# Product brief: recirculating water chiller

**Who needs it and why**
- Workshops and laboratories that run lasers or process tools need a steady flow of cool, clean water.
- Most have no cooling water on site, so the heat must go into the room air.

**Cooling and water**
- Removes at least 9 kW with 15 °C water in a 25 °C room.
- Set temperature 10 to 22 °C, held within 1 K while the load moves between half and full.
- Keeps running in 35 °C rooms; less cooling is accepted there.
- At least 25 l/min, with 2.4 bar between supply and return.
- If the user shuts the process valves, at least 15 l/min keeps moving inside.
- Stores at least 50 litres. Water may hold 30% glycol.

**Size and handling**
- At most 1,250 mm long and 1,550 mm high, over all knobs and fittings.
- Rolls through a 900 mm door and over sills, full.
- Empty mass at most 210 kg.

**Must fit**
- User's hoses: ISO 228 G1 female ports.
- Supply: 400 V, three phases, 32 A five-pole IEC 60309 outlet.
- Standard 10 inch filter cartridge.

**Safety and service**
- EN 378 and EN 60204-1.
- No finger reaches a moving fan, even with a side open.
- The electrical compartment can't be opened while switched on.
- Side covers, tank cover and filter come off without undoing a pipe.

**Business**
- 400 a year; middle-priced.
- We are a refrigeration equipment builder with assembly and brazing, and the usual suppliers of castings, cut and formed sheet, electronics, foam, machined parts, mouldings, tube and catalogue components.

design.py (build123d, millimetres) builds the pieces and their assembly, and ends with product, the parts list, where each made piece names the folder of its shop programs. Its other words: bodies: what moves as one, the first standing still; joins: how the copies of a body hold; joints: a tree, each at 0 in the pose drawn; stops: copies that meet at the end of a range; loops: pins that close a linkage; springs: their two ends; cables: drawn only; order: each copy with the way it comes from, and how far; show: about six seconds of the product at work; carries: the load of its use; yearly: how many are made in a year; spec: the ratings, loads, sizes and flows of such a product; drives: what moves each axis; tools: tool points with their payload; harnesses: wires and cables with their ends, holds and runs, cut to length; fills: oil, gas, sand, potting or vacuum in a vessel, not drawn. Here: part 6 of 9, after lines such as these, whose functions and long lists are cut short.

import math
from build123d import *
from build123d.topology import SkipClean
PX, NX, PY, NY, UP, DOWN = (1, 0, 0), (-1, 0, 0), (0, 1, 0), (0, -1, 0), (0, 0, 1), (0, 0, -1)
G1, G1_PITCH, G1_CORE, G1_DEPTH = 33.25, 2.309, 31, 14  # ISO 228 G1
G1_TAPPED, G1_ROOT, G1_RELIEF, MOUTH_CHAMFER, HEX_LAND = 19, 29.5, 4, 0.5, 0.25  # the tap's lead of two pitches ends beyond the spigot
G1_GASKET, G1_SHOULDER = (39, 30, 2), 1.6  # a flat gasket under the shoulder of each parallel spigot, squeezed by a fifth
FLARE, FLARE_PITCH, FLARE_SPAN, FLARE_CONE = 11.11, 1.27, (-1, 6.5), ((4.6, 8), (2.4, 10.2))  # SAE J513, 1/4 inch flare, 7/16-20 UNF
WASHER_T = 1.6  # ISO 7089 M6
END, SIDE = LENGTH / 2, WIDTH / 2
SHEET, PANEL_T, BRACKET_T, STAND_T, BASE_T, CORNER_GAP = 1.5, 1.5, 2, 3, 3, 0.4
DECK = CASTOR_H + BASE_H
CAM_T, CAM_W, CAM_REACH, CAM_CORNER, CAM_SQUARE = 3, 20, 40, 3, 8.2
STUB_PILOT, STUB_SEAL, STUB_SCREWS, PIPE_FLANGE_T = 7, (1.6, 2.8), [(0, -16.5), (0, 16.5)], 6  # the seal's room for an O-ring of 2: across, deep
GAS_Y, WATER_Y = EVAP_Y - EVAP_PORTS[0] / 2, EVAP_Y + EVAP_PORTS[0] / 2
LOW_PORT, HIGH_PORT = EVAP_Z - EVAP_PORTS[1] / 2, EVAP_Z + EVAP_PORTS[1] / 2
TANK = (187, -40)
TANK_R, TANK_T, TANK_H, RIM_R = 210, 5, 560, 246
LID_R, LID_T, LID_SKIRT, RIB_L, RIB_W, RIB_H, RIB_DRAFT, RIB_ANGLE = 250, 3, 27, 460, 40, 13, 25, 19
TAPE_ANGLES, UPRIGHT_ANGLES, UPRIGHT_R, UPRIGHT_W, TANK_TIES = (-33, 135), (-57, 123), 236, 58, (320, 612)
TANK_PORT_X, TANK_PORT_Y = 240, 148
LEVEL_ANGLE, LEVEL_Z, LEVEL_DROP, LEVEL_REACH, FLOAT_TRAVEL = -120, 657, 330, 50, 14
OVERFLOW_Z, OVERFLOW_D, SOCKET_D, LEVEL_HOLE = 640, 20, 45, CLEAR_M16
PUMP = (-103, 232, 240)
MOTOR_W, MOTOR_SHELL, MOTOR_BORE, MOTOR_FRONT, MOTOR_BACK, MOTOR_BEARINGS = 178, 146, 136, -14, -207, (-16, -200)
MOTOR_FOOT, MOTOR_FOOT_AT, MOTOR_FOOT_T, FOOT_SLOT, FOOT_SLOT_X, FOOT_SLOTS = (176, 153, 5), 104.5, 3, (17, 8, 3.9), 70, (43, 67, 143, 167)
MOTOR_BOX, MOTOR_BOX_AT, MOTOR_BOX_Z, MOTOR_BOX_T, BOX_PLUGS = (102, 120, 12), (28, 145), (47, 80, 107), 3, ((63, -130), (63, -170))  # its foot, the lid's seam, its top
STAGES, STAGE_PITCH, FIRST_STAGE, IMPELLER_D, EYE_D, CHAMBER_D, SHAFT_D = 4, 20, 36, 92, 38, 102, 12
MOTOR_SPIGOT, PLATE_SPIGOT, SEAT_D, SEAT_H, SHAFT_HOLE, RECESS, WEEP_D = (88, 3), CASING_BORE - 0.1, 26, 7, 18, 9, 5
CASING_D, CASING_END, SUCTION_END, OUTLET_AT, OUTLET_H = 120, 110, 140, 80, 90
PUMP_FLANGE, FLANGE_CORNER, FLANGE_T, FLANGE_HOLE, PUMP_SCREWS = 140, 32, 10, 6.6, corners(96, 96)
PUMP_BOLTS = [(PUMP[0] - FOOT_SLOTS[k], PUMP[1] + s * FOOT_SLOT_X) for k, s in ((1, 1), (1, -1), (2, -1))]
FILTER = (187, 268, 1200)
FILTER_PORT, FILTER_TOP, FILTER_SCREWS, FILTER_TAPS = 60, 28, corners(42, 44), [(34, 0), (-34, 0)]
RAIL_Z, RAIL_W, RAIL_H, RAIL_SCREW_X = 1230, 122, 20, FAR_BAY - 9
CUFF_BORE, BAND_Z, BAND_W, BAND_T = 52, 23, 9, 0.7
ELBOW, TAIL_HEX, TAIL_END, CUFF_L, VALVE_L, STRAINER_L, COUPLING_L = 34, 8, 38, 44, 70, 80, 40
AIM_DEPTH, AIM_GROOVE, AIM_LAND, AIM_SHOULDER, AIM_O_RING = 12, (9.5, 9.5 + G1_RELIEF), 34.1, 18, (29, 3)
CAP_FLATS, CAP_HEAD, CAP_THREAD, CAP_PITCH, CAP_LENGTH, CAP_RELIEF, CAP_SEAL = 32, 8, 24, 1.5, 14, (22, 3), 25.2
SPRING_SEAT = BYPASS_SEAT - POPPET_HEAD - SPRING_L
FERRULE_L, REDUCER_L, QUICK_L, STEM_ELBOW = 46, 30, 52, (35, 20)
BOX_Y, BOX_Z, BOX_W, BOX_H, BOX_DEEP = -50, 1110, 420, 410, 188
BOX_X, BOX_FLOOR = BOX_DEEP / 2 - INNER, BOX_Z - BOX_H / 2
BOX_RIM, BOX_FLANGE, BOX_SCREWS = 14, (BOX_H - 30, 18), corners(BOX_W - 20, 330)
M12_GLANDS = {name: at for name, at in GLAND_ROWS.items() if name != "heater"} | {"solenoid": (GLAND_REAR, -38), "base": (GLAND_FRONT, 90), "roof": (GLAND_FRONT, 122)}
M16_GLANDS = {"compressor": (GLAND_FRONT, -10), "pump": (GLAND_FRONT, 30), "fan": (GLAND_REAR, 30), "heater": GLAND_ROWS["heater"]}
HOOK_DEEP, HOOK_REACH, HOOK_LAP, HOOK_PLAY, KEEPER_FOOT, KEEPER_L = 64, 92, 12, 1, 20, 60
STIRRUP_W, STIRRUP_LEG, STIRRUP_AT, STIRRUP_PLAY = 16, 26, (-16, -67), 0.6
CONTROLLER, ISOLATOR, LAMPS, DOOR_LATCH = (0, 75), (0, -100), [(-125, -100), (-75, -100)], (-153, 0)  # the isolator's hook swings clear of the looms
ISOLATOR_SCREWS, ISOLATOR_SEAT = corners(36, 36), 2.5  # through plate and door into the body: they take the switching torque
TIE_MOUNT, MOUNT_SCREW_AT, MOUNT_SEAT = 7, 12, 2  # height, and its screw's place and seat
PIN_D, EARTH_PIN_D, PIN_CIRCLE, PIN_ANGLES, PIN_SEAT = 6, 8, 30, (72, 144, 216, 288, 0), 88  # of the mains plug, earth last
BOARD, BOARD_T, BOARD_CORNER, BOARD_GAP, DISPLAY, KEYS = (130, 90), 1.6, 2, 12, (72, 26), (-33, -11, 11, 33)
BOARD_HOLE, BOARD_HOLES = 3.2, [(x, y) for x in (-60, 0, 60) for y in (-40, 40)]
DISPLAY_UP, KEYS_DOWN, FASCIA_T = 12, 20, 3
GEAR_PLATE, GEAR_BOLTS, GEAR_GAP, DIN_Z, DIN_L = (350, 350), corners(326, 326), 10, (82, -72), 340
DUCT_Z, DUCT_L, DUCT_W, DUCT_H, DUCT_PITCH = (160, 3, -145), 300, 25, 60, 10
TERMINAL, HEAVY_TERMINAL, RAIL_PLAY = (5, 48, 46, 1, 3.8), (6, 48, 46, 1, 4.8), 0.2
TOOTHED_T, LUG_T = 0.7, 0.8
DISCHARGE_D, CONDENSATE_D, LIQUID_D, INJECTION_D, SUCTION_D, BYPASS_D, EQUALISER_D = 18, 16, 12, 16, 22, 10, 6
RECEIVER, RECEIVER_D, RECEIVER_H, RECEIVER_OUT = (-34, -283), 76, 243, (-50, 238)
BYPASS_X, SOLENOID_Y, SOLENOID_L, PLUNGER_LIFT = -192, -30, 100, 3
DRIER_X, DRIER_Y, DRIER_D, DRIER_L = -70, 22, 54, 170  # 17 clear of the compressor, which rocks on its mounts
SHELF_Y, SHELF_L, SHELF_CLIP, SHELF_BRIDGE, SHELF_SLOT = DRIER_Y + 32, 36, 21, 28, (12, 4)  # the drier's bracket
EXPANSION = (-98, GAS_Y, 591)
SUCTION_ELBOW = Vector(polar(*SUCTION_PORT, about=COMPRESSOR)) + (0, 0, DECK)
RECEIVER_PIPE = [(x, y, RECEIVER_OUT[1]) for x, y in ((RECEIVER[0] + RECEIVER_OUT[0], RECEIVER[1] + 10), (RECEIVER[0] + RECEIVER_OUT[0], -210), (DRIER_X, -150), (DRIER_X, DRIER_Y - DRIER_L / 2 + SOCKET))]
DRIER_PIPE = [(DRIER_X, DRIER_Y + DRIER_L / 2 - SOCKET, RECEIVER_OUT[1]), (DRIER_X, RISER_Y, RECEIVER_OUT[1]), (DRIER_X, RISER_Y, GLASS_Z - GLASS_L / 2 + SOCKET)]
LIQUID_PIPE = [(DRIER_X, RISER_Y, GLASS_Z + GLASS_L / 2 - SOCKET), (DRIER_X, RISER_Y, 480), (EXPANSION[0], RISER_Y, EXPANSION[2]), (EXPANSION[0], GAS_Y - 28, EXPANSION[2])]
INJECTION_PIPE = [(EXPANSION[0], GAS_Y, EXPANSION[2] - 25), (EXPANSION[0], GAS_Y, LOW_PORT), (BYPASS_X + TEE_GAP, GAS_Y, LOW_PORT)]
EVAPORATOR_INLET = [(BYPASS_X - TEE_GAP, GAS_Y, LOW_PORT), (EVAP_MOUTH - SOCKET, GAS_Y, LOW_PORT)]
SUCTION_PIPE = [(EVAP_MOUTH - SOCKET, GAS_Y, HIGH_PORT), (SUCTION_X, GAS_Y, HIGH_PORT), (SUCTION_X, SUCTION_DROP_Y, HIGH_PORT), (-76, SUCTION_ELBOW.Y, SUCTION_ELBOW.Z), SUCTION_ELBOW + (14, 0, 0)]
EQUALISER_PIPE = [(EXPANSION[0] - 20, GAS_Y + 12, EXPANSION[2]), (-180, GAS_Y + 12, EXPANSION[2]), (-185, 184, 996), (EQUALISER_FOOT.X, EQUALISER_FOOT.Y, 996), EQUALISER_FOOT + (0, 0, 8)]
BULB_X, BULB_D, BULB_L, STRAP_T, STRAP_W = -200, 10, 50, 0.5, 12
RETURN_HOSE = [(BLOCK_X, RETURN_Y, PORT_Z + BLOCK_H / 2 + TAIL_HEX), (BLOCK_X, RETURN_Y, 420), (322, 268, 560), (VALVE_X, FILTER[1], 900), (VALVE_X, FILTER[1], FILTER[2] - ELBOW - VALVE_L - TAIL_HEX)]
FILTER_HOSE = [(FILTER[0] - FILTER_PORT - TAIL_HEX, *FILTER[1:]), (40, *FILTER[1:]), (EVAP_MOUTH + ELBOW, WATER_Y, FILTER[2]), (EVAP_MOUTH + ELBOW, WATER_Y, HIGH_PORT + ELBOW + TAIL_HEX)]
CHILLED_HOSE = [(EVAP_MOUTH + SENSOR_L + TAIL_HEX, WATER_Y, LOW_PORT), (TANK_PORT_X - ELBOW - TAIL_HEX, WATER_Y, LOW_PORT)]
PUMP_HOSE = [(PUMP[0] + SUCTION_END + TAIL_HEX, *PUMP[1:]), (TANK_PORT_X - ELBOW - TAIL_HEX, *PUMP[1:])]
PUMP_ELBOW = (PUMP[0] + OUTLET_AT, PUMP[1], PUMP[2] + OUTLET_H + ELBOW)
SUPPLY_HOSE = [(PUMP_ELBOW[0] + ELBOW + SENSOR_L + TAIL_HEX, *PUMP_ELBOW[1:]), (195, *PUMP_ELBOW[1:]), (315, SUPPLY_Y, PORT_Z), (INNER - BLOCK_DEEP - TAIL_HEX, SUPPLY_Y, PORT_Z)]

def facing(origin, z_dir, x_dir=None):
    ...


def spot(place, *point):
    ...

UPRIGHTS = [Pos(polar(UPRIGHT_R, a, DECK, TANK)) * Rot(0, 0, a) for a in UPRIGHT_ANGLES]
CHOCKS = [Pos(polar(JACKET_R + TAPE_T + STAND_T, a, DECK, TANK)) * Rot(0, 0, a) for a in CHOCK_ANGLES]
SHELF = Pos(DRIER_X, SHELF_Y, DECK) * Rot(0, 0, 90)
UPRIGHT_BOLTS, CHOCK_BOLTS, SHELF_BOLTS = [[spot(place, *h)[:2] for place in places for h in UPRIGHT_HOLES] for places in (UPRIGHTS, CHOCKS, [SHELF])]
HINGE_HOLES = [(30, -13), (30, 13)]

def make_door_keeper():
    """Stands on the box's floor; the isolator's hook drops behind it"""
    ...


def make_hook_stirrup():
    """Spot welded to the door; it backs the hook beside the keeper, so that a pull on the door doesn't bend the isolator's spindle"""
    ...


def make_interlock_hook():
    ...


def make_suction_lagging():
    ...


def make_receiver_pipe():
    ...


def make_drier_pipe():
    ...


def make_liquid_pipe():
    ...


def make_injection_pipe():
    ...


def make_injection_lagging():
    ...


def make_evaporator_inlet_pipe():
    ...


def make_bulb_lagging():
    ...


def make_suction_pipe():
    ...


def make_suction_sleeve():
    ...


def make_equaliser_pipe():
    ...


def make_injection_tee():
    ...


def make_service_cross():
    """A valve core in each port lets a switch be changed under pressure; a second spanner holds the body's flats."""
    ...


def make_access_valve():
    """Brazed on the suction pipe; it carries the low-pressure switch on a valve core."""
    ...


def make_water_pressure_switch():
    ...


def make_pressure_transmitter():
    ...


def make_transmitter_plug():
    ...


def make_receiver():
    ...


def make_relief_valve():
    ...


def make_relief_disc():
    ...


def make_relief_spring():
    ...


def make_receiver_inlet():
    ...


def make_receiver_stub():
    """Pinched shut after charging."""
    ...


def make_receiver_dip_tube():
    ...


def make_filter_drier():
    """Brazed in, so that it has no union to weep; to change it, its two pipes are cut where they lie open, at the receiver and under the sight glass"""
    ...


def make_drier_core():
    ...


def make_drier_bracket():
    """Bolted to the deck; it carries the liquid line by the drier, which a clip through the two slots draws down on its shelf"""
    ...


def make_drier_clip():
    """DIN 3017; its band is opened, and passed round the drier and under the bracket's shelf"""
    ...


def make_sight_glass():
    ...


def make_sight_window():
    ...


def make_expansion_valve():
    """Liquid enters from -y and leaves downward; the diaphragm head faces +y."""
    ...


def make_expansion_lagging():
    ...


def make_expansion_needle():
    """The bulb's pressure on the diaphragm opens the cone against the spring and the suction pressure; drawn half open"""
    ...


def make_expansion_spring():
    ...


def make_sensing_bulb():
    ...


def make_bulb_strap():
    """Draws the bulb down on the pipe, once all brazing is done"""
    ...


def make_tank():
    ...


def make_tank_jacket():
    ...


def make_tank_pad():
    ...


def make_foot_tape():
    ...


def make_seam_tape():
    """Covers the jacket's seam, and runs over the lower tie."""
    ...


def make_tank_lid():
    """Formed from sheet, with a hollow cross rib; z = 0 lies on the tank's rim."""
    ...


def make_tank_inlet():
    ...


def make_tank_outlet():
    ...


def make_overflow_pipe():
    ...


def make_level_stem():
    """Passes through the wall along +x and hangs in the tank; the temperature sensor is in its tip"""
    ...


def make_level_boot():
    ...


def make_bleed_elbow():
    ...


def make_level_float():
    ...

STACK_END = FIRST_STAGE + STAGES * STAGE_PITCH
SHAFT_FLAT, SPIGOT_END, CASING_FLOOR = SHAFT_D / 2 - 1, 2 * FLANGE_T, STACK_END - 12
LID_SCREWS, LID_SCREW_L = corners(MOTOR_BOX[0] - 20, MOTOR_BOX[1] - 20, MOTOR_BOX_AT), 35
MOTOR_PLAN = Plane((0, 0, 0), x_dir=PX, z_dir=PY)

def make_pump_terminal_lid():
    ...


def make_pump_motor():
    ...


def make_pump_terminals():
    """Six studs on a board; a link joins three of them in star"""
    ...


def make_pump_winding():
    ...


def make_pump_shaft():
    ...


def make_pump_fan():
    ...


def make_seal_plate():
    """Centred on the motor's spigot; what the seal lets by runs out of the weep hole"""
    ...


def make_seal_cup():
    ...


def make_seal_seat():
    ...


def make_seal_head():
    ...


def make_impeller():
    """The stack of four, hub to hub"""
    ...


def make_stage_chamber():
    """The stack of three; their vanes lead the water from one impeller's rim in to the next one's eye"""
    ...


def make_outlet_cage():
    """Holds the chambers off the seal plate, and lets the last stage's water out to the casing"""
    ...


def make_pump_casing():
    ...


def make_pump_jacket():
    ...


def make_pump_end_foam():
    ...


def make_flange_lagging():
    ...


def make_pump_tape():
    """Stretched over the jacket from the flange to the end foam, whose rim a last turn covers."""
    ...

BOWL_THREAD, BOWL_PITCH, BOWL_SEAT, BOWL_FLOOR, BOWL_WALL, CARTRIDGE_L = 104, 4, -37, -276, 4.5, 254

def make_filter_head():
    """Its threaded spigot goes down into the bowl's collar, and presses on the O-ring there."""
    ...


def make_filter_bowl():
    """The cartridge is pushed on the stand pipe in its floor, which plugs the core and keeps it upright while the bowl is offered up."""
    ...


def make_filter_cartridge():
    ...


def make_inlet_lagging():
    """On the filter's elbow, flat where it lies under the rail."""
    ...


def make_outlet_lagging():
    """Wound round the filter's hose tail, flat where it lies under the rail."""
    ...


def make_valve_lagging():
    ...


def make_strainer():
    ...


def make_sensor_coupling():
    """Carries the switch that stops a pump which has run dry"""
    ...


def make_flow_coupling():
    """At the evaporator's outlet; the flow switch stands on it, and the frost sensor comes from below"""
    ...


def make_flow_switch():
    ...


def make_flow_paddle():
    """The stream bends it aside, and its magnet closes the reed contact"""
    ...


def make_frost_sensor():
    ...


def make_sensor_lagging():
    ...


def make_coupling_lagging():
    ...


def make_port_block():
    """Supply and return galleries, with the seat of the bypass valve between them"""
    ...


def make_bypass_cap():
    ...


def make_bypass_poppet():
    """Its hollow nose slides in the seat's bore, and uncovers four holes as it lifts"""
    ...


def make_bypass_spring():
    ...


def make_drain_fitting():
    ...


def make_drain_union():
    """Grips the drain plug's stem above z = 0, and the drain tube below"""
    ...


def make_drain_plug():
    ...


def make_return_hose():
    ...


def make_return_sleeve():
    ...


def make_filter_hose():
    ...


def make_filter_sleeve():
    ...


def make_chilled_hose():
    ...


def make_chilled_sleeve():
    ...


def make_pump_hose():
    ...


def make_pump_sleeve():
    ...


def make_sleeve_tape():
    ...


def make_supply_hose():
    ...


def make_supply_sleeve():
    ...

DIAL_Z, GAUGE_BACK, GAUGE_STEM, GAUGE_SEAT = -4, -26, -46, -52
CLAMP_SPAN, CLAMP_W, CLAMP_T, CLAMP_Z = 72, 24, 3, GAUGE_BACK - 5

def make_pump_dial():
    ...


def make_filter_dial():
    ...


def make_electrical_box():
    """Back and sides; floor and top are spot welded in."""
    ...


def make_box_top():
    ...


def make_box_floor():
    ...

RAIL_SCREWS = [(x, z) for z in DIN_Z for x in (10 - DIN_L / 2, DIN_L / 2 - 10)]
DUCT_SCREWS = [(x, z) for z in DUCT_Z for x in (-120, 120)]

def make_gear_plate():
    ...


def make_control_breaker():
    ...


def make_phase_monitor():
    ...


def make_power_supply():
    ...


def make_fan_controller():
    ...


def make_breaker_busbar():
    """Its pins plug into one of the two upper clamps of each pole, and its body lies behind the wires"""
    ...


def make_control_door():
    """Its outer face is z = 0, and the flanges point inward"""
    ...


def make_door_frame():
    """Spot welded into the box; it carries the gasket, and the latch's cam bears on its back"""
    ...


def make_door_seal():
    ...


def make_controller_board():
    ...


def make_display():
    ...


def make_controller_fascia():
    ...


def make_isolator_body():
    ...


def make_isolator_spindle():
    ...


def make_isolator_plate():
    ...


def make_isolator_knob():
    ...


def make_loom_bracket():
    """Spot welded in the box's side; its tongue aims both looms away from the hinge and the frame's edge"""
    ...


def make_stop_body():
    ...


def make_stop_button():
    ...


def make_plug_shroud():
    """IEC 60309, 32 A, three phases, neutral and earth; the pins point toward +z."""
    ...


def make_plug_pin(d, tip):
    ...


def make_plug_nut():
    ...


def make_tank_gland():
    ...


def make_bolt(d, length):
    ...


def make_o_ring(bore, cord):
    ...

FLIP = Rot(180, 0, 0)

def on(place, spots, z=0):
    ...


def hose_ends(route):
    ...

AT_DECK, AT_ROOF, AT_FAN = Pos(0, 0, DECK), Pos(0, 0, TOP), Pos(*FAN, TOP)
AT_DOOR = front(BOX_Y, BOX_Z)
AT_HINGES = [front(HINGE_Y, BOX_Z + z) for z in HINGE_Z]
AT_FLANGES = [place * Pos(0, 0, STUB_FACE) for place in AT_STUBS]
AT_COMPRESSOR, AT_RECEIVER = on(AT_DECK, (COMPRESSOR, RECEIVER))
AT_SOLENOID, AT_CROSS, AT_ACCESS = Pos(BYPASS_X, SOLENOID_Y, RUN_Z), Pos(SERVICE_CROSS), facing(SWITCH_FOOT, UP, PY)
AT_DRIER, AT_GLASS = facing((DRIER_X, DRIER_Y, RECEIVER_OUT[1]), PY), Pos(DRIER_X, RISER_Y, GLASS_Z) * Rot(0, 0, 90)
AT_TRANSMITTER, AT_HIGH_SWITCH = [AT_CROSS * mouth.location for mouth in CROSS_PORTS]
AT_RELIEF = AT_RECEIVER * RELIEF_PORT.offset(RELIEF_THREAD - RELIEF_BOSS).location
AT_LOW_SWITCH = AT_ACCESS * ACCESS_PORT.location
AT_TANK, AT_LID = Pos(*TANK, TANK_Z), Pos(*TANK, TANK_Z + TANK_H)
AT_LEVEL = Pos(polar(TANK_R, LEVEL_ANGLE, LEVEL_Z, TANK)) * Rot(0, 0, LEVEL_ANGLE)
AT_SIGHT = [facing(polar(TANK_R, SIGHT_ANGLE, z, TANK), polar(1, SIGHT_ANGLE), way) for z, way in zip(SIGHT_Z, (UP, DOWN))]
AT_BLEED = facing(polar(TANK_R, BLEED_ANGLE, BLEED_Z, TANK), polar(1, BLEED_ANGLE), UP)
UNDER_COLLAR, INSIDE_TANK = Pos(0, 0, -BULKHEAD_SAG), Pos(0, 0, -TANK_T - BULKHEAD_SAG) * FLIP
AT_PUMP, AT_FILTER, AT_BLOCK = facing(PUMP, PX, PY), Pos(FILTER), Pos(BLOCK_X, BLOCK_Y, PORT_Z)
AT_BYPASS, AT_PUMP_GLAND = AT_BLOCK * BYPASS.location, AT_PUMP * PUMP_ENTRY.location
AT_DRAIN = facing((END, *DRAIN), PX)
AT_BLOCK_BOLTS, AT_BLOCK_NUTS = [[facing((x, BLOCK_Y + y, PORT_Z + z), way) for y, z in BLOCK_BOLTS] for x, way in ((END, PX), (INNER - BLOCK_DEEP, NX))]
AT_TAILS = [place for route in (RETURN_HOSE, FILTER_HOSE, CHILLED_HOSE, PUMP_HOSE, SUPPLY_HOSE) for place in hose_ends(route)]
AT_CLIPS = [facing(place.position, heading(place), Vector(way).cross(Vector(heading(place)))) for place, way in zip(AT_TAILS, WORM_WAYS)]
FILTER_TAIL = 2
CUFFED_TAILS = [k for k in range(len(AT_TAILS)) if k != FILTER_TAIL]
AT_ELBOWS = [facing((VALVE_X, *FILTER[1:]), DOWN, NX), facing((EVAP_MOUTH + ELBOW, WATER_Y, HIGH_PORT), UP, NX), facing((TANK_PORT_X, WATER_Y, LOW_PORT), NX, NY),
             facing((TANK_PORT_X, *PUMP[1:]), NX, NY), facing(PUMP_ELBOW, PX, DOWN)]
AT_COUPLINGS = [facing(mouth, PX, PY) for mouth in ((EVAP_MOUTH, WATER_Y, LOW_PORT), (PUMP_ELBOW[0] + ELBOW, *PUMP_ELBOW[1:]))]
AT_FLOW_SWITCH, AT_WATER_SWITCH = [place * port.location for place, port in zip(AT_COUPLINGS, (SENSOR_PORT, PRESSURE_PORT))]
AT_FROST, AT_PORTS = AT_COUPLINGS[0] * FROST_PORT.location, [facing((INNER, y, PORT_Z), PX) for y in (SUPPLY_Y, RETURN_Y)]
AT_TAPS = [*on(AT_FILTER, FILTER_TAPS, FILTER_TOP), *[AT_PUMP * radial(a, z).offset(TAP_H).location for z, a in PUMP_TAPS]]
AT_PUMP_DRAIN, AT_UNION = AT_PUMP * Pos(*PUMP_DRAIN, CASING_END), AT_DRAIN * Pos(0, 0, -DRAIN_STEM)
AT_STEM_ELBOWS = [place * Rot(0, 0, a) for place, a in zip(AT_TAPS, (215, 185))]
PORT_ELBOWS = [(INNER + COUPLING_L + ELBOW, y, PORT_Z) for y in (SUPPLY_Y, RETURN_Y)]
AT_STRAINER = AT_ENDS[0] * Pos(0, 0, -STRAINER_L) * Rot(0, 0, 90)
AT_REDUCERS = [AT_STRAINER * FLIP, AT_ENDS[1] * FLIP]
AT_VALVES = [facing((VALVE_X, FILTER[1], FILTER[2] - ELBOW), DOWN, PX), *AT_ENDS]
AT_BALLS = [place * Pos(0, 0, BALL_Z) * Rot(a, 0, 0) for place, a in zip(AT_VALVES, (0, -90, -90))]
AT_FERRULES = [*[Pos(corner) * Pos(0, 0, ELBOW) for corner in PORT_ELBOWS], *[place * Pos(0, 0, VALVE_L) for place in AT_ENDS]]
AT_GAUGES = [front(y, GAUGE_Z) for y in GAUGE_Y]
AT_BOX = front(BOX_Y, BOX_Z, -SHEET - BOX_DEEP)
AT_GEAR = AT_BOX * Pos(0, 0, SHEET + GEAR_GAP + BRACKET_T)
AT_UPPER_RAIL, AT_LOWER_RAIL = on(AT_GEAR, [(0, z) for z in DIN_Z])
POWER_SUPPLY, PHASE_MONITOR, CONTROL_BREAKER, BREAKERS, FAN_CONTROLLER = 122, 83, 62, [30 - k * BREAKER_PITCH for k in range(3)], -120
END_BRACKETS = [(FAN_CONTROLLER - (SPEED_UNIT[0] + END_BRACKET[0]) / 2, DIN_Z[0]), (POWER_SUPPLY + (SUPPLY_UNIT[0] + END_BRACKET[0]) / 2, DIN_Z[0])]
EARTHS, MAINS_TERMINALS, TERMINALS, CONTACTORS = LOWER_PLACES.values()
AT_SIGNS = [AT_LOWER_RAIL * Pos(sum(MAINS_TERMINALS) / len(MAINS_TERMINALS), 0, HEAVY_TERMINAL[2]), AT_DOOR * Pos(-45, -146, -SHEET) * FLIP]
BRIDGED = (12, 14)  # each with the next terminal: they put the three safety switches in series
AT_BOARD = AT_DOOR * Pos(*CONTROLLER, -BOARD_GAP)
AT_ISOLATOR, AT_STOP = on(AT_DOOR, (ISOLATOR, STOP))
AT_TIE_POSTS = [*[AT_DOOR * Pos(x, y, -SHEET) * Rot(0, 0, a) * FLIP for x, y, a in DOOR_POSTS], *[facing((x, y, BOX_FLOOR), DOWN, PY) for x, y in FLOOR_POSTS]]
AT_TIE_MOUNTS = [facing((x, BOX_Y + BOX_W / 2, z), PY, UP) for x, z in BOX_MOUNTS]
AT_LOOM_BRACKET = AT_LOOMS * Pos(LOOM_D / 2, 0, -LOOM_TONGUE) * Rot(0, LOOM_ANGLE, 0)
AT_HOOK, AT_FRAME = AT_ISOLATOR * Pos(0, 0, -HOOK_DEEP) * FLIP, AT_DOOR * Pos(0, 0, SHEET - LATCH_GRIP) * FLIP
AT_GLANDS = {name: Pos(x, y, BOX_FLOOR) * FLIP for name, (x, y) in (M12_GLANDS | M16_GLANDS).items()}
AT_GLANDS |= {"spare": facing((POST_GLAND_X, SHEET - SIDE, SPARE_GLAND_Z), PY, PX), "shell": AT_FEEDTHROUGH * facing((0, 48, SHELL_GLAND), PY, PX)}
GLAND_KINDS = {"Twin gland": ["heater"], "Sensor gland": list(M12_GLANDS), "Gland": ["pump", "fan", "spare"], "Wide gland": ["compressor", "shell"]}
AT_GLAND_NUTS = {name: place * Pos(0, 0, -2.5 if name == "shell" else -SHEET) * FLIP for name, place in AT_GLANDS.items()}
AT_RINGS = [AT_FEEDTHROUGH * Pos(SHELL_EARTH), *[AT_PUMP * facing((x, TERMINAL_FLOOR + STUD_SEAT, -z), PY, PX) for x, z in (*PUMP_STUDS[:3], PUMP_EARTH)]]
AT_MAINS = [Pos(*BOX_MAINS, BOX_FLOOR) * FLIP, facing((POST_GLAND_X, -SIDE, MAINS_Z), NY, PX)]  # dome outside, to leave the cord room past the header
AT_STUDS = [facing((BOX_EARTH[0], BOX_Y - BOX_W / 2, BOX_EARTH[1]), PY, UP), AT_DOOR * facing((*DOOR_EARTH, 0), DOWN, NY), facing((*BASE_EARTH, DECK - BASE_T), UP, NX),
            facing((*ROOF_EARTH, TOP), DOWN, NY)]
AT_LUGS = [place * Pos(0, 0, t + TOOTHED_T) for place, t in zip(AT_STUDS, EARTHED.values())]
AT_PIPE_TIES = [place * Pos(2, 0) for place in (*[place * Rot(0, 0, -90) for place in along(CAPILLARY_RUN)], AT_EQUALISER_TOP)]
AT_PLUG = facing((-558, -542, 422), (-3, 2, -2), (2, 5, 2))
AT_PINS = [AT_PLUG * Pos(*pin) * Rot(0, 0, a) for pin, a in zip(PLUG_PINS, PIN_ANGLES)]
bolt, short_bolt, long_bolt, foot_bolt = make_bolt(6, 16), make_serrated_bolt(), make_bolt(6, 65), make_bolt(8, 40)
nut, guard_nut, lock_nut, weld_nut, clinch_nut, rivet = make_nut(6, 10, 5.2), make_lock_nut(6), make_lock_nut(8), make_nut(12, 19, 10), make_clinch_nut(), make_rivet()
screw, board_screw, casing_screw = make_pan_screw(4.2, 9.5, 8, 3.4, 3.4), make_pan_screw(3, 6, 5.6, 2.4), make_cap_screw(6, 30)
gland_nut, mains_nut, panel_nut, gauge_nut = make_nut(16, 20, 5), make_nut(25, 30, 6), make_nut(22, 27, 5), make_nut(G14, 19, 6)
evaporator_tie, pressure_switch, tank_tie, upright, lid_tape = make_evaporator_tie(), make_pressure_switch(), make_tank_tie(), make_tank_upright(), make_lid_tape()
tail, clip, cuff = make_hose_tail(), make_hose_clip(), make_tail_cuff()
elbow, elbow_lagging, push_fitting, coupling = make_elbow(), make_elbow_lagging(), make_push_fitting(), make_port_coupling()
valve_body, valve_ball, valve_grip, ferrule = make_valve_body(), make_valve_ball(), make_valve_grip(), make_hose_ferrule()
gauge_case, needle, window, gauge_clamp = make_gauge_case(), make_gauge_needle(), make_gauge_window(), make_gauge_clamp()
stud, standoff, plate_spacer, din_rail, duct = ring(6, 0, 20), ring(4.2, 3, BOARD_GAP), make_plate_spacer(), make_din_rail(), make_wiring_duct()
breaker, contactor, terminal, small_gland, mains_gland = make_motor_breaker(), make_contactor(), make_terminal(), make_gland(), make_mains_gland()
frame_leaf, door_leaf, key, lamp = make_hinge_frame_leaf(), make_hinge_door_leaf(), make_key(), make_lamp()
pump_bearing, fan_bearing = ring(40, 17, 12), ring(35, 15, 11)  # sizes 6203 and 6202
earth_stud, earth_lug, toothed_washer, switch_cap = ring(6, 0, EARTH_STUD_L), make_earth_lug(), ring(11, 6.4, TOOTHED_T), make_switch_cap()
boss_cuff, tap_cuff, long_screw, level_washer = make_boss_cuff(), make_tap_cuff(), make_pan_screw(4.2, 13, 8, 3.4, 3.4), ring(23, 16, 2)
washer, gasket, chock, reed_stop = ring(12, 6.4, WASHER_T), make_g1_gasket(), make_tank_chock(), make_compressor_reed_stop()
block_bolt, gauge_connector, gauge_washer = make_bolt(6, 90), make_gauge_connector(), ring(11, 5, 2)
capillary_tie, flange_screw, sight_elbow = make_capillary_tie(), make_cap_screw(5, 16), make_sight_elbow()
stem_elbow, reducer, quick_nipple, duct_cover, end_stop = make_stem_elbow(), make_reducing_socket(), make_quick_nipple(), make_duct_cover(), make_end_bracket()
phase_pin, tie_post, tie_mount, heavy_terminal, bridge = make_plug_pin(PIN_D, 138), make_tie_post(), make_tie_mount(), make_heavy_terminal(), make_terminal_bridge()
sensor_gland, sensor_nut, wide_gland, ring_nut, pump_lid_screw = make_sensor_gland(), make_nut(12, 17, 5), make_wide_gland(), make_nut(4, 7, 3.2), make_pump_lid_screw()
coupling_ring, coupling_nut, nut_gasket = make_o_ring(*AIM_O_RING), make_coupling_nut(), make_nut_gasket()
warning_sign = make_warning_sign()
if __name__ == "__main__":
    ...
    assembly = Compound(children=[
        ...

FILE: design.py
        AT_FLANGES[0] * Pos(0, 0, -STUB_SEAL[1] / 2) * make_o_ring(DISCHARGE_D, 2),  # Gas O-ring-1
        AT_FLANGES[1] * Pos(0, 0, -STUB_SEAL[1] / 2) * make_o_ring(CONDENSATE_D, 2),  # Liquid O-ring-1
        *[place * flange_screw for face in AT_FLANGES for place in on(face, STUB_SCREWS, PIPE_FLANGE_T)],  # Flange screw
        AT_CROSS * make_service_cross(),  # Service cross-1
        AT_HIGH_SWITCH * pressure_switch,  # High pressure switch-1
        AT_HIGH_SWITCH * switch_cap,  # High switch cap-1
        AT_TRANSMITTER * make_pressure_transmitter(),  # Pressure transmitter-1
        AT_TRANSMITTER * make_transmitter_plug(),  # Transmitter plug-1
        AT_RECEIVER * make_receiver(),  # Receiver-1
        AT_RECEIVER * make_receiver_inlet(),  # Receiver inlet-1
        AT_RECEIVER * make_receiver_stub(),  # Receiver stub-1
        AT_RECEIVER * make_receiver_dip_tube(),  # Receiver dip tube-1
        AT_RECEIVER * Pos(0, 0, -BASE_T) * FLIP * make_bolt(8, 16),  # Receiver bolt-1
        AT_RELIEF * make_relief_valve(),  # Relief valve-1
        AT_RELIEF * make_relief_disc(),  # Relief disc-1
        AT_RELIEF * Pos(0, 0, 12) * make_relief_spring(),  # Relief spring-1
        Pos(RECEIVER_PIPE[0]) * make_receiver_pipe(),  # Receiver pipe-1
        AT_DRIER * make_filter_drier(),  # Filter drier-1
        AT_DRIER * Pos(0, 0, -29) * make_drier_core(),  # Drier core-1
        SHELF * make_drier_bracket(),  # Drier bracket-1
        *[place * washer for place in on(AT_DECK, SHELF_BOLTS, STAND_T)],  # Drier washer
        *[place * bolt for place in on(AT_DECK, SHELF_BOLTS, STAND_T + WASHER_T)],  # Drier bolt

        facing((DRIER_X, SHELF_Y - SHELF_CLIP, RECEIVER_OUT[1]), PY, NX) * make_drier_clip(),  # Drier clip-1
        Pos(DRIER_PIPE[0]) * make_drier_pipe(),  # Drier pipe-1
        AT_GLASS * make_sight_glass(),  # Sight glass-1
        AT_GLASS * make_sight_window(),  # Sight window-1
        Pos(LIQUID_PIPE[0]) * make_liquid_pipe(),  # Liquid pipe-1
        Pos(EXPANSION) * make_expansion_valve(),  # Expansion valve-1
        Pos(EXPANSION) * make_expansion_needle(),  # Expansion needle-1
        Pos(EXPANSION) * make_expansion_spring(),  # Expansion spring-1
        Pos(EXPANSION) * make_expansion_lagging(),  # Expansion lagging-1
        Pos(INJECTION_PIPE[0]) * make_injection_pipe(),  # Injection pipe-1
        Pos(INJECTION_PIPE[0]) * make_injection_lagging(),  # Injection lagging-1
        facing((BYPASS_X, GAS_Y, LOW_PORT), PX, UP) * make_injection_tee(),  # Injection tee-1
        Pos(EVAPORATOR_INLET[0]) * make_evaporator_inlet_pipe(),  # Evaporator inlet pipe-1
        Pos(BULB_X, GAS_Y, HIGH_PORT) * make_sensing_bulb(),  # Sensing bulb-1
        Pos(BULB_X, GAS_Y, HIGH_PORT) * make_bulb_strap(),  # Bulb strap-1
        Pos(SUCTION_PIPE[0]) * make_bulb_lagging(),  # Bulb lagging-1
        AT_ACCESS * make_access_valve(),  # Access valve-1
        AT_LOW_SWITCH * pressure_switch,  # Low pressure switch-1
        AT_LOW_SWITCH * switch_cap,  # Low switch cap-1
        Pos(EQUALISER_PIPE[0]) * make_equaliser_pipe(),  # Equaliser pipe-1
        Pos(SUCTION_PIPE[0]) * make_suction_pipe(),  # Suction pipe-1
        Pos(SUCTION_PIPE[1]) * make_suction_sleeve(),  # Suction sleeve-1
        Pos(SUCTION_ELBOW) * make_suction_lagging(),  # Suction lagging-1

        AT_TANK * make_tank(),  # Tank-1
        AT_TANK * make_tank_jacket(),  # Tank jacket-1
        Pos(*TANK, DECK) * make_tank_pad(),  # Tank pad-1
        Pos(*TANK, DECK) * make_foot_tape(),  # Foot tape-1
        Pos(*TANK, DECK) * make_seam_tape(),  # Seam tape-1
        *[Pos(*TANK, z) * tank_tie for z in TANK_TIES],  # Tank tie
        *[place * upright for place in UPRIGHTS],  # Tank upright
        *[place * washer for place in on(AT_DECK, UPRIGHT_BOLTS, STAND_T)],  # Upright washer
        *[place * bolt for place in on(AT_DECK, UPRIGHT_BOLTS, STAND_T + WASHER_T)],  # Upright bolt
        *[place * chock for place in CHOCKS],  # Tank chock
        *[place * washer for place in on(AT_DECK, CHOCK_BOLTS, STAND_T)],  # Chock washer
        *[place * bolt for place in on(AT_DECK, CHOCK_BOLTS, STAND_T + WASHER_T)],  # Chock bolt
        AT_LID * Rot(0, 0, RIB_ANGLE) * make_tank_lid(),  # Tank lid-1
        *[AT_LID * Rot(0, 0, a) * lid_tape for a in TAPE_ANGLES],  # Lid tape
        facing((TANK_PORT_X, TANK_PORT_Y, LOW_PORT), PY) * make_tank_inlet(),  # Tank inlet-1
        facing((TANK_PORT_X, TANK_PORT_Y, PUMP[2]), PY) * make_tank_outlet(),  # Tank outlet-1
        facing((TANK[0] + TANK_R - 10, TANK[1], OVERFLOW_Z), PX) * make_overflow_pipe(),  # Overflow pipe-1
        AT_LEVEL * Rot(0, 90, 0) * make_tank_gland(),  # Tank gland-1
        AT_LEVEL * make_level_stem(),  # Level stem-1
        AT_LEVEL * make_level_boot(),  # Level boot-1
        AT_LEVEL * facing((-TANK_T - 1.8, 0, 0), PX) * level_washer,  # Level washer-1
        AT_LEVEL * Pos(-LEVEL_REACH, 0, -LEVEL_DROP) * make_level_float(),  # Level float-1
        *[place * sight_elbow for place in AT_SIGHT],  # Sight elbow
        *[place * UNDER_COLLAR * level_washer for place in AT_SIGHT],  # Sight washer
        *[place * INSIDE_TANK * gland_nut for place in AT_SIGHT],  # Sight nut
        AT_BLEED * make_bleed_elbow(),  # Bleed elbow-1
        AT_BLEED * UNDER_COLLAR * level_washer,  # Bleed washer-1
        AT_BLEED * INSIDE_TANK * gland_nut,  # Bleed nut-1

        AT_PUMP * make_pump_motor(),  # Pump motor-1
        AT_PUMP * make_pump_winding(),  # Pump winding-1
        AT_PUMP * make_pump_terminals(),  # Pump terminals-1
        AT_PUMP * make_pump_terminal_lid(),  # Pump terminal lid-1
        *[place * pump_lid_screw for place in on(AT_PUMP * MOTOR_PLAN.location, LID_SCREWS, MOTOR_BOX_Z[2])],  # Pump lid screw
        *[place * Pos(0, 0, LUG_T) * ring_nut for place in AT_RINGS],  # Ring nut
        AT_PUMP_GLAND * small_gland,  # Pump gland-1
        *[AT_PUMP * Pos(0, 0, z) * pump_bearing for z in MOTOR_BEARINGS],  # Pump bearing
        AT_PUMP * make_pump_shaft(),  # Pump shaft-1
        AT_PUMP * make_pump_fan(),  # Pump fan-1
        *[place * washer for place in on(AT_DECK, PUMP_BOLTS, MOTOR_FOOT_T)],  # Pump washer
        *[place * bolt for place in on(AT_DECK, PUMP_BOLTS, MOTOR_FOOT_T + WASHER_T)],  # Pump bolt
        AT_PUMP * make_seal_plate(),  # Seal plate-1
        AT_PUMP * Pos(0, 0, 15) * make_o_ring(107, 3),  # Casing O-ring-1
        AT_PUMP * Pos(0, 0, SPIGOT_END - SEAT_H) * make_seal_cup(),  # Seal cup-1
        AT_PUMP * Pos(0, 0, SPIGOT_END - SEAT_H + 1.5) * make_seal_seat(),  # Seal seat-1
        AT_PUMP * Pos(0, 0, SPIGOT_END) * make_seal_head(),  # Seal head-1
        AT_PUMP * Pos(0, 0, SPIGOT_END) * make_outlet_cage(),  # Outlet cage-1
        AT_PUMP * Pos(0, 0, FIRST_STAGE) * make_impeller(),  # Impeller-1
        AT_PUMP * Pos(0, 0, FIRST_STAGE + 8) * make_stage_chamber(),  # Stage chamber-1
        AT_PUMP * Pos(0, 0, STACK_END) * lock_nut,  # Impeller nut-1
        AT_PUMP * make_pump_casing(),  # Pump casing-1
        *[place * casing_screw for place in on(AT_PUMP, PUMP_SCREWS, SPIGOT_END)],  # Casing screw
        AT_PUMP * make_pump_jacket(),  # Pump jacket-1
        AT_PUMP * Pos(0, 0, CASING_END) * make_pump_end_foam(),  # Pump end foam-1
        AT_PUMP * make_flange_lagging(),  # Flange lagging-1
        AT_PUMP * make_pump_tape(),  # Pump tape-1
        *[place * FLIP * boss_cuff for place in (Pos(*PUMP_ELBOW[:2], PUMP[2] + OUTLET_H), AT_PUMP * Pos(0, 0, SUCTION_END))],  # Boss cuff
        *[place * tap_cuff for place in on(Pos(*FILTER[:2], RAIL_Z), FILTER_TAPS)],  # Tap cuff

        AT_FILTER * make_filter_head(),  # Filter head-1
        AT_FILTER * make_filter_bowl(),  # Filter bowl-1
        AT_FILTER * Pos(0, 0, BOWL_SEAT - 1.15) * make_o_ring(93, 3),  # Bowl O-ring-1
        AT_FILTER * Pos(0, 0, BOWL_FLOOR) * make_filter_cartridge(),  # Filter cartridge-1
        *[place * long_screw for place in on(AT_FILTER, FILTER_SCREWS, FILTER_TOP + BRACKET_T)],  # Filter screw
        *[place * elbow for place in AT_ELBOWS],  # Elbow
        AT_ELBOWS[0] * make_inlet_lagging(),  # Inlet lagging-1
        *[place * elbow_lagging for place in AT_ELBOWS[1:]],  # Elbow lagging
        AT_COUPLINGS[0] * make_flow_coupling(),  # Flow coupling-1
        AT_COUPLINGS[1] * make_sensor_coupling(),  # Sensor coupling-1
        *[place * Pos(0, 0, sum(AIM_GROOVE) / 2) * coupling_ring for place in AT_COUPLINGS],  # Coupling O-ring
        *[place * coupling_nut for place in AT_COUPLINGS],  # Coupling nut
        *[place * nut_gasket for place in AT_COUPLINGS],  # Nut gasket
        *[place * gasket for place in AT_PORTS],  # Coupling gasket
        AT_FLOW_SWITCH * make_flow_switch(),  # Flow switch-1
        AT_FLOW_SWITCH * make_flow_paddle(),  # Flow paddle-1
        AT_FROST * make_frost_sensor(),  # Frost sensor-1
        AT_COUPLINGS[0] * make_sensor_lagging(),  # Sensor lagging-1
        AT_WATER_SWITCH * make_water_pressure_switch(),  # Water pressure switch-1
        AT_WATER_SWITCH * switch_cap,  # Water switch cap-1
        AT_COUPLINGS[1] * make_coupling_lagging(),  # Coupling lagging-1
        *[place * tail for place in AT_TAILS],  # Hose tail
        *[place * gasket for place in AT_TAILS],  # Tail gasket
        *[place * Pos(0, 0, BAND_Z) * clip for place in AT_CLIPS],  # Hose clip
        *[AT_CLIPS[k] * cuff for k in CUFFED_TAILS],  # Tail cuff
        AT_CLIPS[FILTER_TAIL] * make_outlet_lagging(),  # Outlet lagging-1
        Pos(RETURN_HOSE[0]) * make_return_hose(),  # Return hose-1
        Pos(RETURN_HOSE[0]) * make_return_sleeve(),  # Return sleeve-1
        Pos(FILTER_HOSE[0]) * make_filter_hose(),  # Filter hose-1
        Pos(FILTER_HOSE[0]) * make_filter_sleeve(),  # Filter sleeve-1
        Pos(CHILLED_HOSE[0]) * make_chilled_hose(),  # Chilled hose-1
        Pos(CHILLED_HOSE[0]) * make_chilled_sleeve(),  # Chilled sleeve-1
        Pos(PUMP_HOSE[0]) * make_pump_hose(),  # Pump hose-1
        Pos(PUMP_HOSE[0]) * make_pump_sleeve(),  # Pump sleeve-1
        hose_ends(PUMP_HOSE)[0] * Pos(0, 0, CUFF_L) * make_sleeve_tape(),  # Sleeve tape-1
        Pos(SUPPLY_HOSE[0]) * make_supply_hose(),  # Supply hose-1
        Pos(SUPPLY_HOSE[0]) * make_supply_sleeve(),  # Supply sleeve-1
        *[place * valve_body for place in AT_VALVES],  # Valve body
        *[place * valve_ball for place in AT_BALLS],  # Valve ball
        AT_BALLS[0] * valve_grip,  # Blue valve grip-1
        *[place * valve_grip for place in AT_BALLS[1:]],  # Red valve grip
        AT_VALVES[0] * make_valve_lagging(),  # Valve lagging-1
        *[place * push_fitting for place in AT_TAPS],  # Push fitting
        *[place * stem_elbow for place in AT_STEM_ELBOWS],  # Stem elbow
        AT_DRAIN * make_drain_plug(),  # Drain plug-1
        AT_DRAIN * Pos(0, 0, -SHEET) * FLIP * gland_nut,  # Drain nut-1
        AT_UNION * make_drain_union(),  # Drain union-1
        AT_PUMP_DRAIN * make_drain_fitting(),  # Drain fitting-1
        AT_BLOCK * make_port_block(),  # Port block-1
        *[place * washer for place in AT_BLOCK_BOLTS + AT_BLOCK_NUTS],  # Block washer
        *[place * Pos(0, 0, WASHER_T) * block_bolt for place in AT_BLOCK_BOLTS],  # Block bolt
        *[place * Pos(0, 0, WASHER_T) * guard_nut for place in AT_BLOCK_NUTS],  # Block nut
        AT_BYPASS * make_bypass_cap(),  # Bypass cap-1
        AT_BYPASS * Pos(0, 0, CAP_RELIEF[1] / 2) * make_o_ring(CAP_RELIEF[0], 2),  # Cap O-ring-1
        AT_BYPASS * make_bypass_poppet(),  # Bypass poppet-1
        AT_BYPASS * Pos(0, 0, SPRING_SEAT) * make_bypass_spring(),  # Bypass spring-1
        *[place * coupling for place in AT_PORTS],  # Port coupling
        *[facing(corner, UP, NX) * elbow for corner in PORT_ELBOWS],  # Port elbow
        AT_STRAINER * make_strainer(),  # Strainer-1
        *[place * ferrule for place in AT_FERRULES],  # Hose ferrule
        *[place * reducer for place in AT_REDUCERS],  # Reducing socket
        *[place * Pos(0, 0, REDUCER_L) * quick_nipple for place in AT_REDUCERS],  # Quick nipple

        *[place * gauge_case for place in AT_GAUGES],  # Gauge case
        AT_GAUGES[0] * Pos(0, 0, DIAL_Z) * make_pump_dial(),  # Pump dial-1
        AT_GAUGES[1] * Pos(0, 0, DIAL_Z) * make_filter_dial(),  # Filter dial-1
        *[place * Pos(0, 0, DIAL_Z) * Rot(0, 0, 225) * needle for place in AT_GAUGES],  # Gauge needle
        *[place * Pos(0, 0, 1.5) * window for place in AT_GAUGES],  # Gauge window
        *[place * gauge_clamp for place in AT_GAUGES],  # Gauge clamp
        *[place * Pos(0, 0, CLAMP_Z) * FLIP * gauge_nut for place in AT_GAUGES],  # Gauge nut
        *[place * Pos(0, 0, GAUGE_STEM - 1.8) * gauge_washer for place in AT_GAUGES],  # Gauge washer
        *[place * gauge_connector for place in AT_GAUGES],  # Gauge connector

        AT_BOX * make_electrical_box(),  # Electrical box-1
        Pos(BOX_X, BOX_Y, BOX_FLOOR) * make_box_floor(),  # Box floor-1
        Pos(BOX_X, BOX_Y, BOX_FLOOR + BOX_H) * FLIP * make_box_top(),  # Box top-1
        *[place * screw for place in on(AT_DOOR, BOX_SCREWS)],  # Box screw
        facing((HOOK_DEEP - HOOK_PLAY - END, BOX_Y - ISOLATOR[0], BOX_FLOOR + SHEET), PX, PY) * make_door_keeper(),  # Door keeper-1
        AT_FRAME * make_door_frame(),  # Door frame-1
        AT_FRAME * make_door_seal(),  # Door seal-1
        *[place * stud for place in on(AT_BOX, GEAR_BOLTS)],  # Plate stud
        *[place * plate_spacer for place in on(AT_BOX, GEAR_BOLTS, SHEET)],  # Plate spacer
        AT_GEAR * Pos(0, 0, -BRACKET_T) * make_gear_plate(),  # Gear plate-1
        *[place * nut for place in on(AT_GEAR, GEAR_BOLTS)],  # Plate nut
        *[place * din_rail for place in (AT_UPPER_RAIL, AT_LOWER_RAIL)],  # DIN rail
        *[AT_GEAR * Pos(0, z) * duct for z in DUCT_Z],  # Wiring duct
        *[place * screw for place in on(AT_GEAR, RAIL_SCREWS, 1) + on(AT_GEAR, DUCT_SCREWS, 1.5)],  # Gear screw
        *[AT_UPPER_RAIL * Pos(x, 0) * breaker for x in BREAKERS],  # Motor breaker

        AT_UPPER_RAIL * Pos(BREAKERS[1], 0) * make_breaker_busbar(),  # Breaker busbar-1
        *[AT_LOWER_RAIL * Pos(x, 0) * contactor for x in CONTACTORS],  # Contactor
        AT_UPPER_RAIL * Pos(CONTROL_BREAKER, 0) * make_control_breaker(),  # Control breaker-1
        AT_UPPER_RAIL * Pos(PHASE_MONITOR, 0) * make_phase_monitor(),  # Phase monitor-1
        AT_UPPER_RAIL * Pos(POWER_SUPPLY, 0) * make_power_supply(),  # Power supply-1
        AT_UPPER_RAIL * Pos(FAN_CONTROLLER, 0) * make_fan_controller(),  # Fan controller-1
        *[AT_LOWER_RAIL * Pos(x, 0) * terminal for x in TERMINALS],  # Terminal
        *[AT_LOWER_RAIL * Pos(x, 0) * heavy_terminal for x in MAINS_TERMINALS],  # Mains terminal
        *[place * warning_sign for place in AT_SIGNS],  # Warning sign
        *[AT_LOWER_RAIL * Pos(x, 0) * heavy_terminal for x in EARTHS],  # Earth terminal
        *[AT_LOWER_RAIL * Pos(sum(TERMINALS[k - 1:k + 1]) / 2, 0, TERMINAL[2]) * bridge for k in BRIDGED],  # Terminal bridge
        *[place * end_stop for place in on(AT_GEAR, END_BRACKETS)],  # End bracket
        *[AT_GEAR * Pos(0, z, DUCT_H) * duct_cover for z in DUCT_Z],  # Duct cover
        *[place * earth_stud for place in AT_STUDS],  # Earth stud
        *[place * FLIP * toothed_washer for place in AT_LUGS],  # Earth washer
        *[place * earth_lug for place in AT_LUGS],  # Earth lug
        *[place * Pos(0, 0, LUG_T) * nut for place in AT_LUGS],  # Earth nut
        *[AT_GLANDS[name] * small_gland for name in GLAND_KINDS["Gland"]],  # Gland
        *[AT_GLANDS[name] * wide_gland for name in GLAND_KINDS["Wide gland"]],  # Wide gland
        *[AT_GLAND_NUTS[name] * gland_nut for name in (*M16_GLANDS, "spare", "shell")],  # Gland nut
        AT_GLANDS["heater"] * small_gland,  # Twin gland-1
        *[AT_GLANDS[name] * sensor_gland for name in GLAND_KINDS["Sensor gland"]],  # Sensor gland
        *[AT_GLAND_NUTS[name] * sensor_nut for name in M12_GLANDS],  # Sensor gland nut
        AT_LOOM_BRACKET * make_loom_bracket(),  # Loom bracket-1
        *[place * tie_mount for place in AT_TIE_MOUNTS],  # Tie mount
        *[place * Pos(MOUNT_SCREW_AT, 0, MOUNT_SEAT) * screw for place in AT_TIE_MOUNTS],  # Tie mount screw
        *[place * mains_gland for place in AT_MAINS],  # Mains gland
        *[place * Pos(0, 0, -SHEET) * FLIP * mains_nut for place in AT_MAINS],  # Mains gland nut
        AT_PLUG * make_plug_shroud(),  # Plug shroud-1
        AT_PLUG * make_plug_nut(),  # Plug nut-1
        *[place * phase_pin for place in AT_PINS[:-1]],  # Plug pin
        AT_PINS[-1] * make_plug_pin(EARTH_PIN_D, 141),  # Plug earth pin-1
        *[place * capillary_tie for place in AT_PIPE_TIES],  # Capillary tie

        AT_DOOR * make_control_door(),  # Control door-1
        *[place * frame_leaf for place in AT_HINGES],  # Hinge frame leaf
        *[place * door_leaf for place in AT_HINGES],  # Hinge door leaf
        *[place * Pos(s * a, b, 3) * screw for s in (-1, 1) for place in AT_HINGES for a, b in HINGE_HOLES],  # Hinge screw
        *[place * FLIP * standoff for place in on(AT_BOARD, BOARD_HOLES, BOARD_GAP)],  # Board standoff
        AT_BOARD * Pos(0, 0, -BOARD_T) * make_controller_board(),  # Controller board-1
        *[place * FLIP * board_screw for place in on(AT_BOARD, BOARD_HOLES, -BOARD_T)],  # Board screw
        AT_BOARD * Pos(0, DISPLAY_UP) * make_display(),  # Display-1
        *[AT_BOARD * Pos(x, -KEYS_DOWN) * key for x in KEYS],  # Key
        AT_DOOR * Pos(*CONTROLLER) * make_controller_fascia(),  # Controller fascia-1
        AT_ISOLATOR * make_isolator_body(),  # Isolator body-1
        AT_ISOLATOR * make_isolator_spindle(),  # Isolator spindle-1
        AT_ISOLATOR * make_isolator_plate(),  # Isolator plate-1
        *[place * long_screw for place in on(AT_ISOLATOR, ISOLATOR_SCREWS, ISOLATOR_SEAT)],  # Isolator screw
        AT_ISOLATOR * make_isolator_knob(),  # Isolator knob-1
        AT_HOOK * make_interlock_hook(),  # Interlock hook-1
        AT_HOOK * Pos(0, 0, CAM_T) * short_bolt,  # Hook bolt-1
        AT_ISOLATOR * Pos(*STIRRUP_AT) * make_hook_stirrup(),  # Hook stirrup-1
        AT_DOOR * Pos(*LAMPS[0]) * lamp,  # Run lamp-1
        AT_DOOR * Pos(*LAMPS[1]) * lamp,  # Alarm lamp-1
        *[place * FLIP * panel_nut for place in on(AT_DOOR, LAMPS, -SHEET)],  # Lamp nut
        AT_STOP * make_stop_body(),  # Stop body-1
        AT_STOP * make_stop_button(),  # Stop button-1
        AT_STOP * Pos(0, 0, -SHEET) * FLIP * panel_nut,  # Stop nut-1
        *[place * Pos(0, 0, -SHEET) * earth_stud for place in AT_TIE_POSTS],  # Tie post stud
        *[place * tie_post for place in AT_TIE_POSTS],  # Tie post
    ])


# The product

GREY, BLACK, BLUE, FOAM_BLACK = "#d3d7d4 paint", "#151515 paint", "#0b46b4 paint", "#232427 rubber"
ZINTEC, ALLOY, CLAD, STAINLESS = "galvanised steel DX51D", "aluminium 3003-H14", "aluminium 3003 brazing sheet", "stainless steel 304"
FITTING_ALLOY = "aluminium 6061-T6"  # brazes, ages again after the furnace, and holds a thread
SPRING_STEEL = "stainless spring steel 301"
COMPRESSOR_UNIT = "hermetic reciprocating compressor R407C, 2 cylinders, 86 cm3, motor 400 V 3200 W 2900 rpm with thermal cut-out"
FAN_UNIT = "axial fan 500 mm on external-rotor motor 400 V 500 W 1350 rpm with thermal cut-out, balanced to G6.3"
PUMP_UNIT = "close-coupled four-stage centrifugal pump, stainless, G1, 29 l/min at 3.1 bar, motor 400 V 650 W 2900 rpm with finger-proof fan cowl"
CASTOR_UNIT = "swivel castor with brake, stem M12, nylon wheel 80 x 32, 150 kg"
SOLENOID_UNIT = "solenoid valve 10 mm solder, normally closed, 24 V 10 W"
VALVE_UNIT = "ball valve R1 male x G1 female with lever, PN25"
GAUGE_UNIT = "pressure gauge 63 mm, glycerine filled, class 1.6, G1/4 back"
LEVEL_UNIT = "float level switch 24 V with Pt100, bent stem 8 mm"
RECEIVER_UNIT, RECEIVER_TUBES = "liquid receiver 76 x 243, 0.9 litre, 33 bar", ("Receiver inlet", "Receiver stub", "Receiver dip tube")
HIGH_SWITCH_UNIT = "cartridge pressure switch 24 V, 1/4 SAE female flare with copper seat and depressor, opens at 28 bar"
LOW_SWITCH_UNIT = "cartridge pressure switch 24 V, 1/4 SAE female flare with copper seat and depressor, opens under 1.7 bar"
TRANSMITTER_UNIT = "pressure transmitter 0-30 bar 24 V, 1/4 SAE female flare with copper seat and depressor, M12 plug"
WATER_SWITCH_UNIT, FLOW_UNIT = "cartridge pressure switch 24 V, R1/8, opens under 0.5 bar", "paddle flow switch R1/2, reed contact 24 V 1 A, opens under 12 l/min"
DRIER_UNIT, GLASS_UNIT, EXPANSION_PARTS = "filter drier 12 mm solder, 54 x 170", "moisture indicator 12 mm solder", ("Expansion valve", "Expansion needle", "Expansion spring")
RELIEF_UNIT = "pressure relief valve 1/4 NPT for R407C, set to 32 bar"
PLUG_UNIT, STOP_UNIT = "mains plug IEC 60309 400 V 32 A 3P+N+E", "emergency stop switch 22 mm, latching, pull to release, 24 V 3 A"
LATCH_UNIT, HINGE_UNIT, ISOLATOR_UNIT = "quarter-turn latch M22 with friction spring", "surface hinge 44 x 76", "rotary isolator switch 3-pole 400 V 32 A, four-hole front mounting"


def each(piece, last, first=1):
    return [f"{piece}-{k}" for k in range(first, last + 1)]


def one(*pieces, k=1):
    return [f"{piece}-{k}" for piece in pieces]


def made(material, finish, *pieces, **more):
    return {piece: {"folder": piece.lower().replace(" ", "_"), "material": material, "finish": finish, **more} for piece in pieces}


def bought(name, finish, material, grams=None, **more):
    return {"bought": name, "finish": finish, "material": material, **({"grams": grams} if grams else {}), **more}


def standard(name, *pieces, **more):
    return {piece: {"bought": name, **more} for piece in pieces}


def thread(male, d, pitch, start, end, plane=Plane.XY):
    return {"male": male, "d": d, "pitch": pitch, "from": spot(plane.location, 0, 0, start), "to": spot(plane.location, 0, 0, end)}


def tapped(d, pitch, spots, start, end, plane=Plane.XY, male=False):
    return [thread(male, d, pitch, start, end, Plane(plane.location * Pos(*s))) for s in spots]


def g1_male(plane=Plane.XY):
    return thread(True, G1, G1_PITCH, 0, -G1_DEPTH, plane)


def g1_female(mouth, plane=Plane.XY):
    return thread(False, G1, G1_PITCH, mouth, mouth - G1_DEPTH, plane)


G1_SPIGOT, FLARE_FEMALE = thread(True, G1, G1_PITCH, G1_SHOULDER - G1_RELIEF, -G1_DEPTH), thread(False, FLARE, FLARE_PITCH, 0, FLARE_CONE[0][1])
AIM_SPIGOT = thread(True, G1, G1_PITCH, AIM_GROOVE[0], -AIM_DEPTH)
pieces = {
    **made(ZINTEC, GREY, "Base", "Cross beam", "Castor channel", "Front wall", "Rear wall", "Front post", "Rear post", "Roof", "Near lintel", "Far lintel",
           "Air grille", "Electrical box", "Box floor", "Box top", "Door frame", "Door keeper", "Control door", "Hook stirrup", "Stand stay", "Loom bracket"),
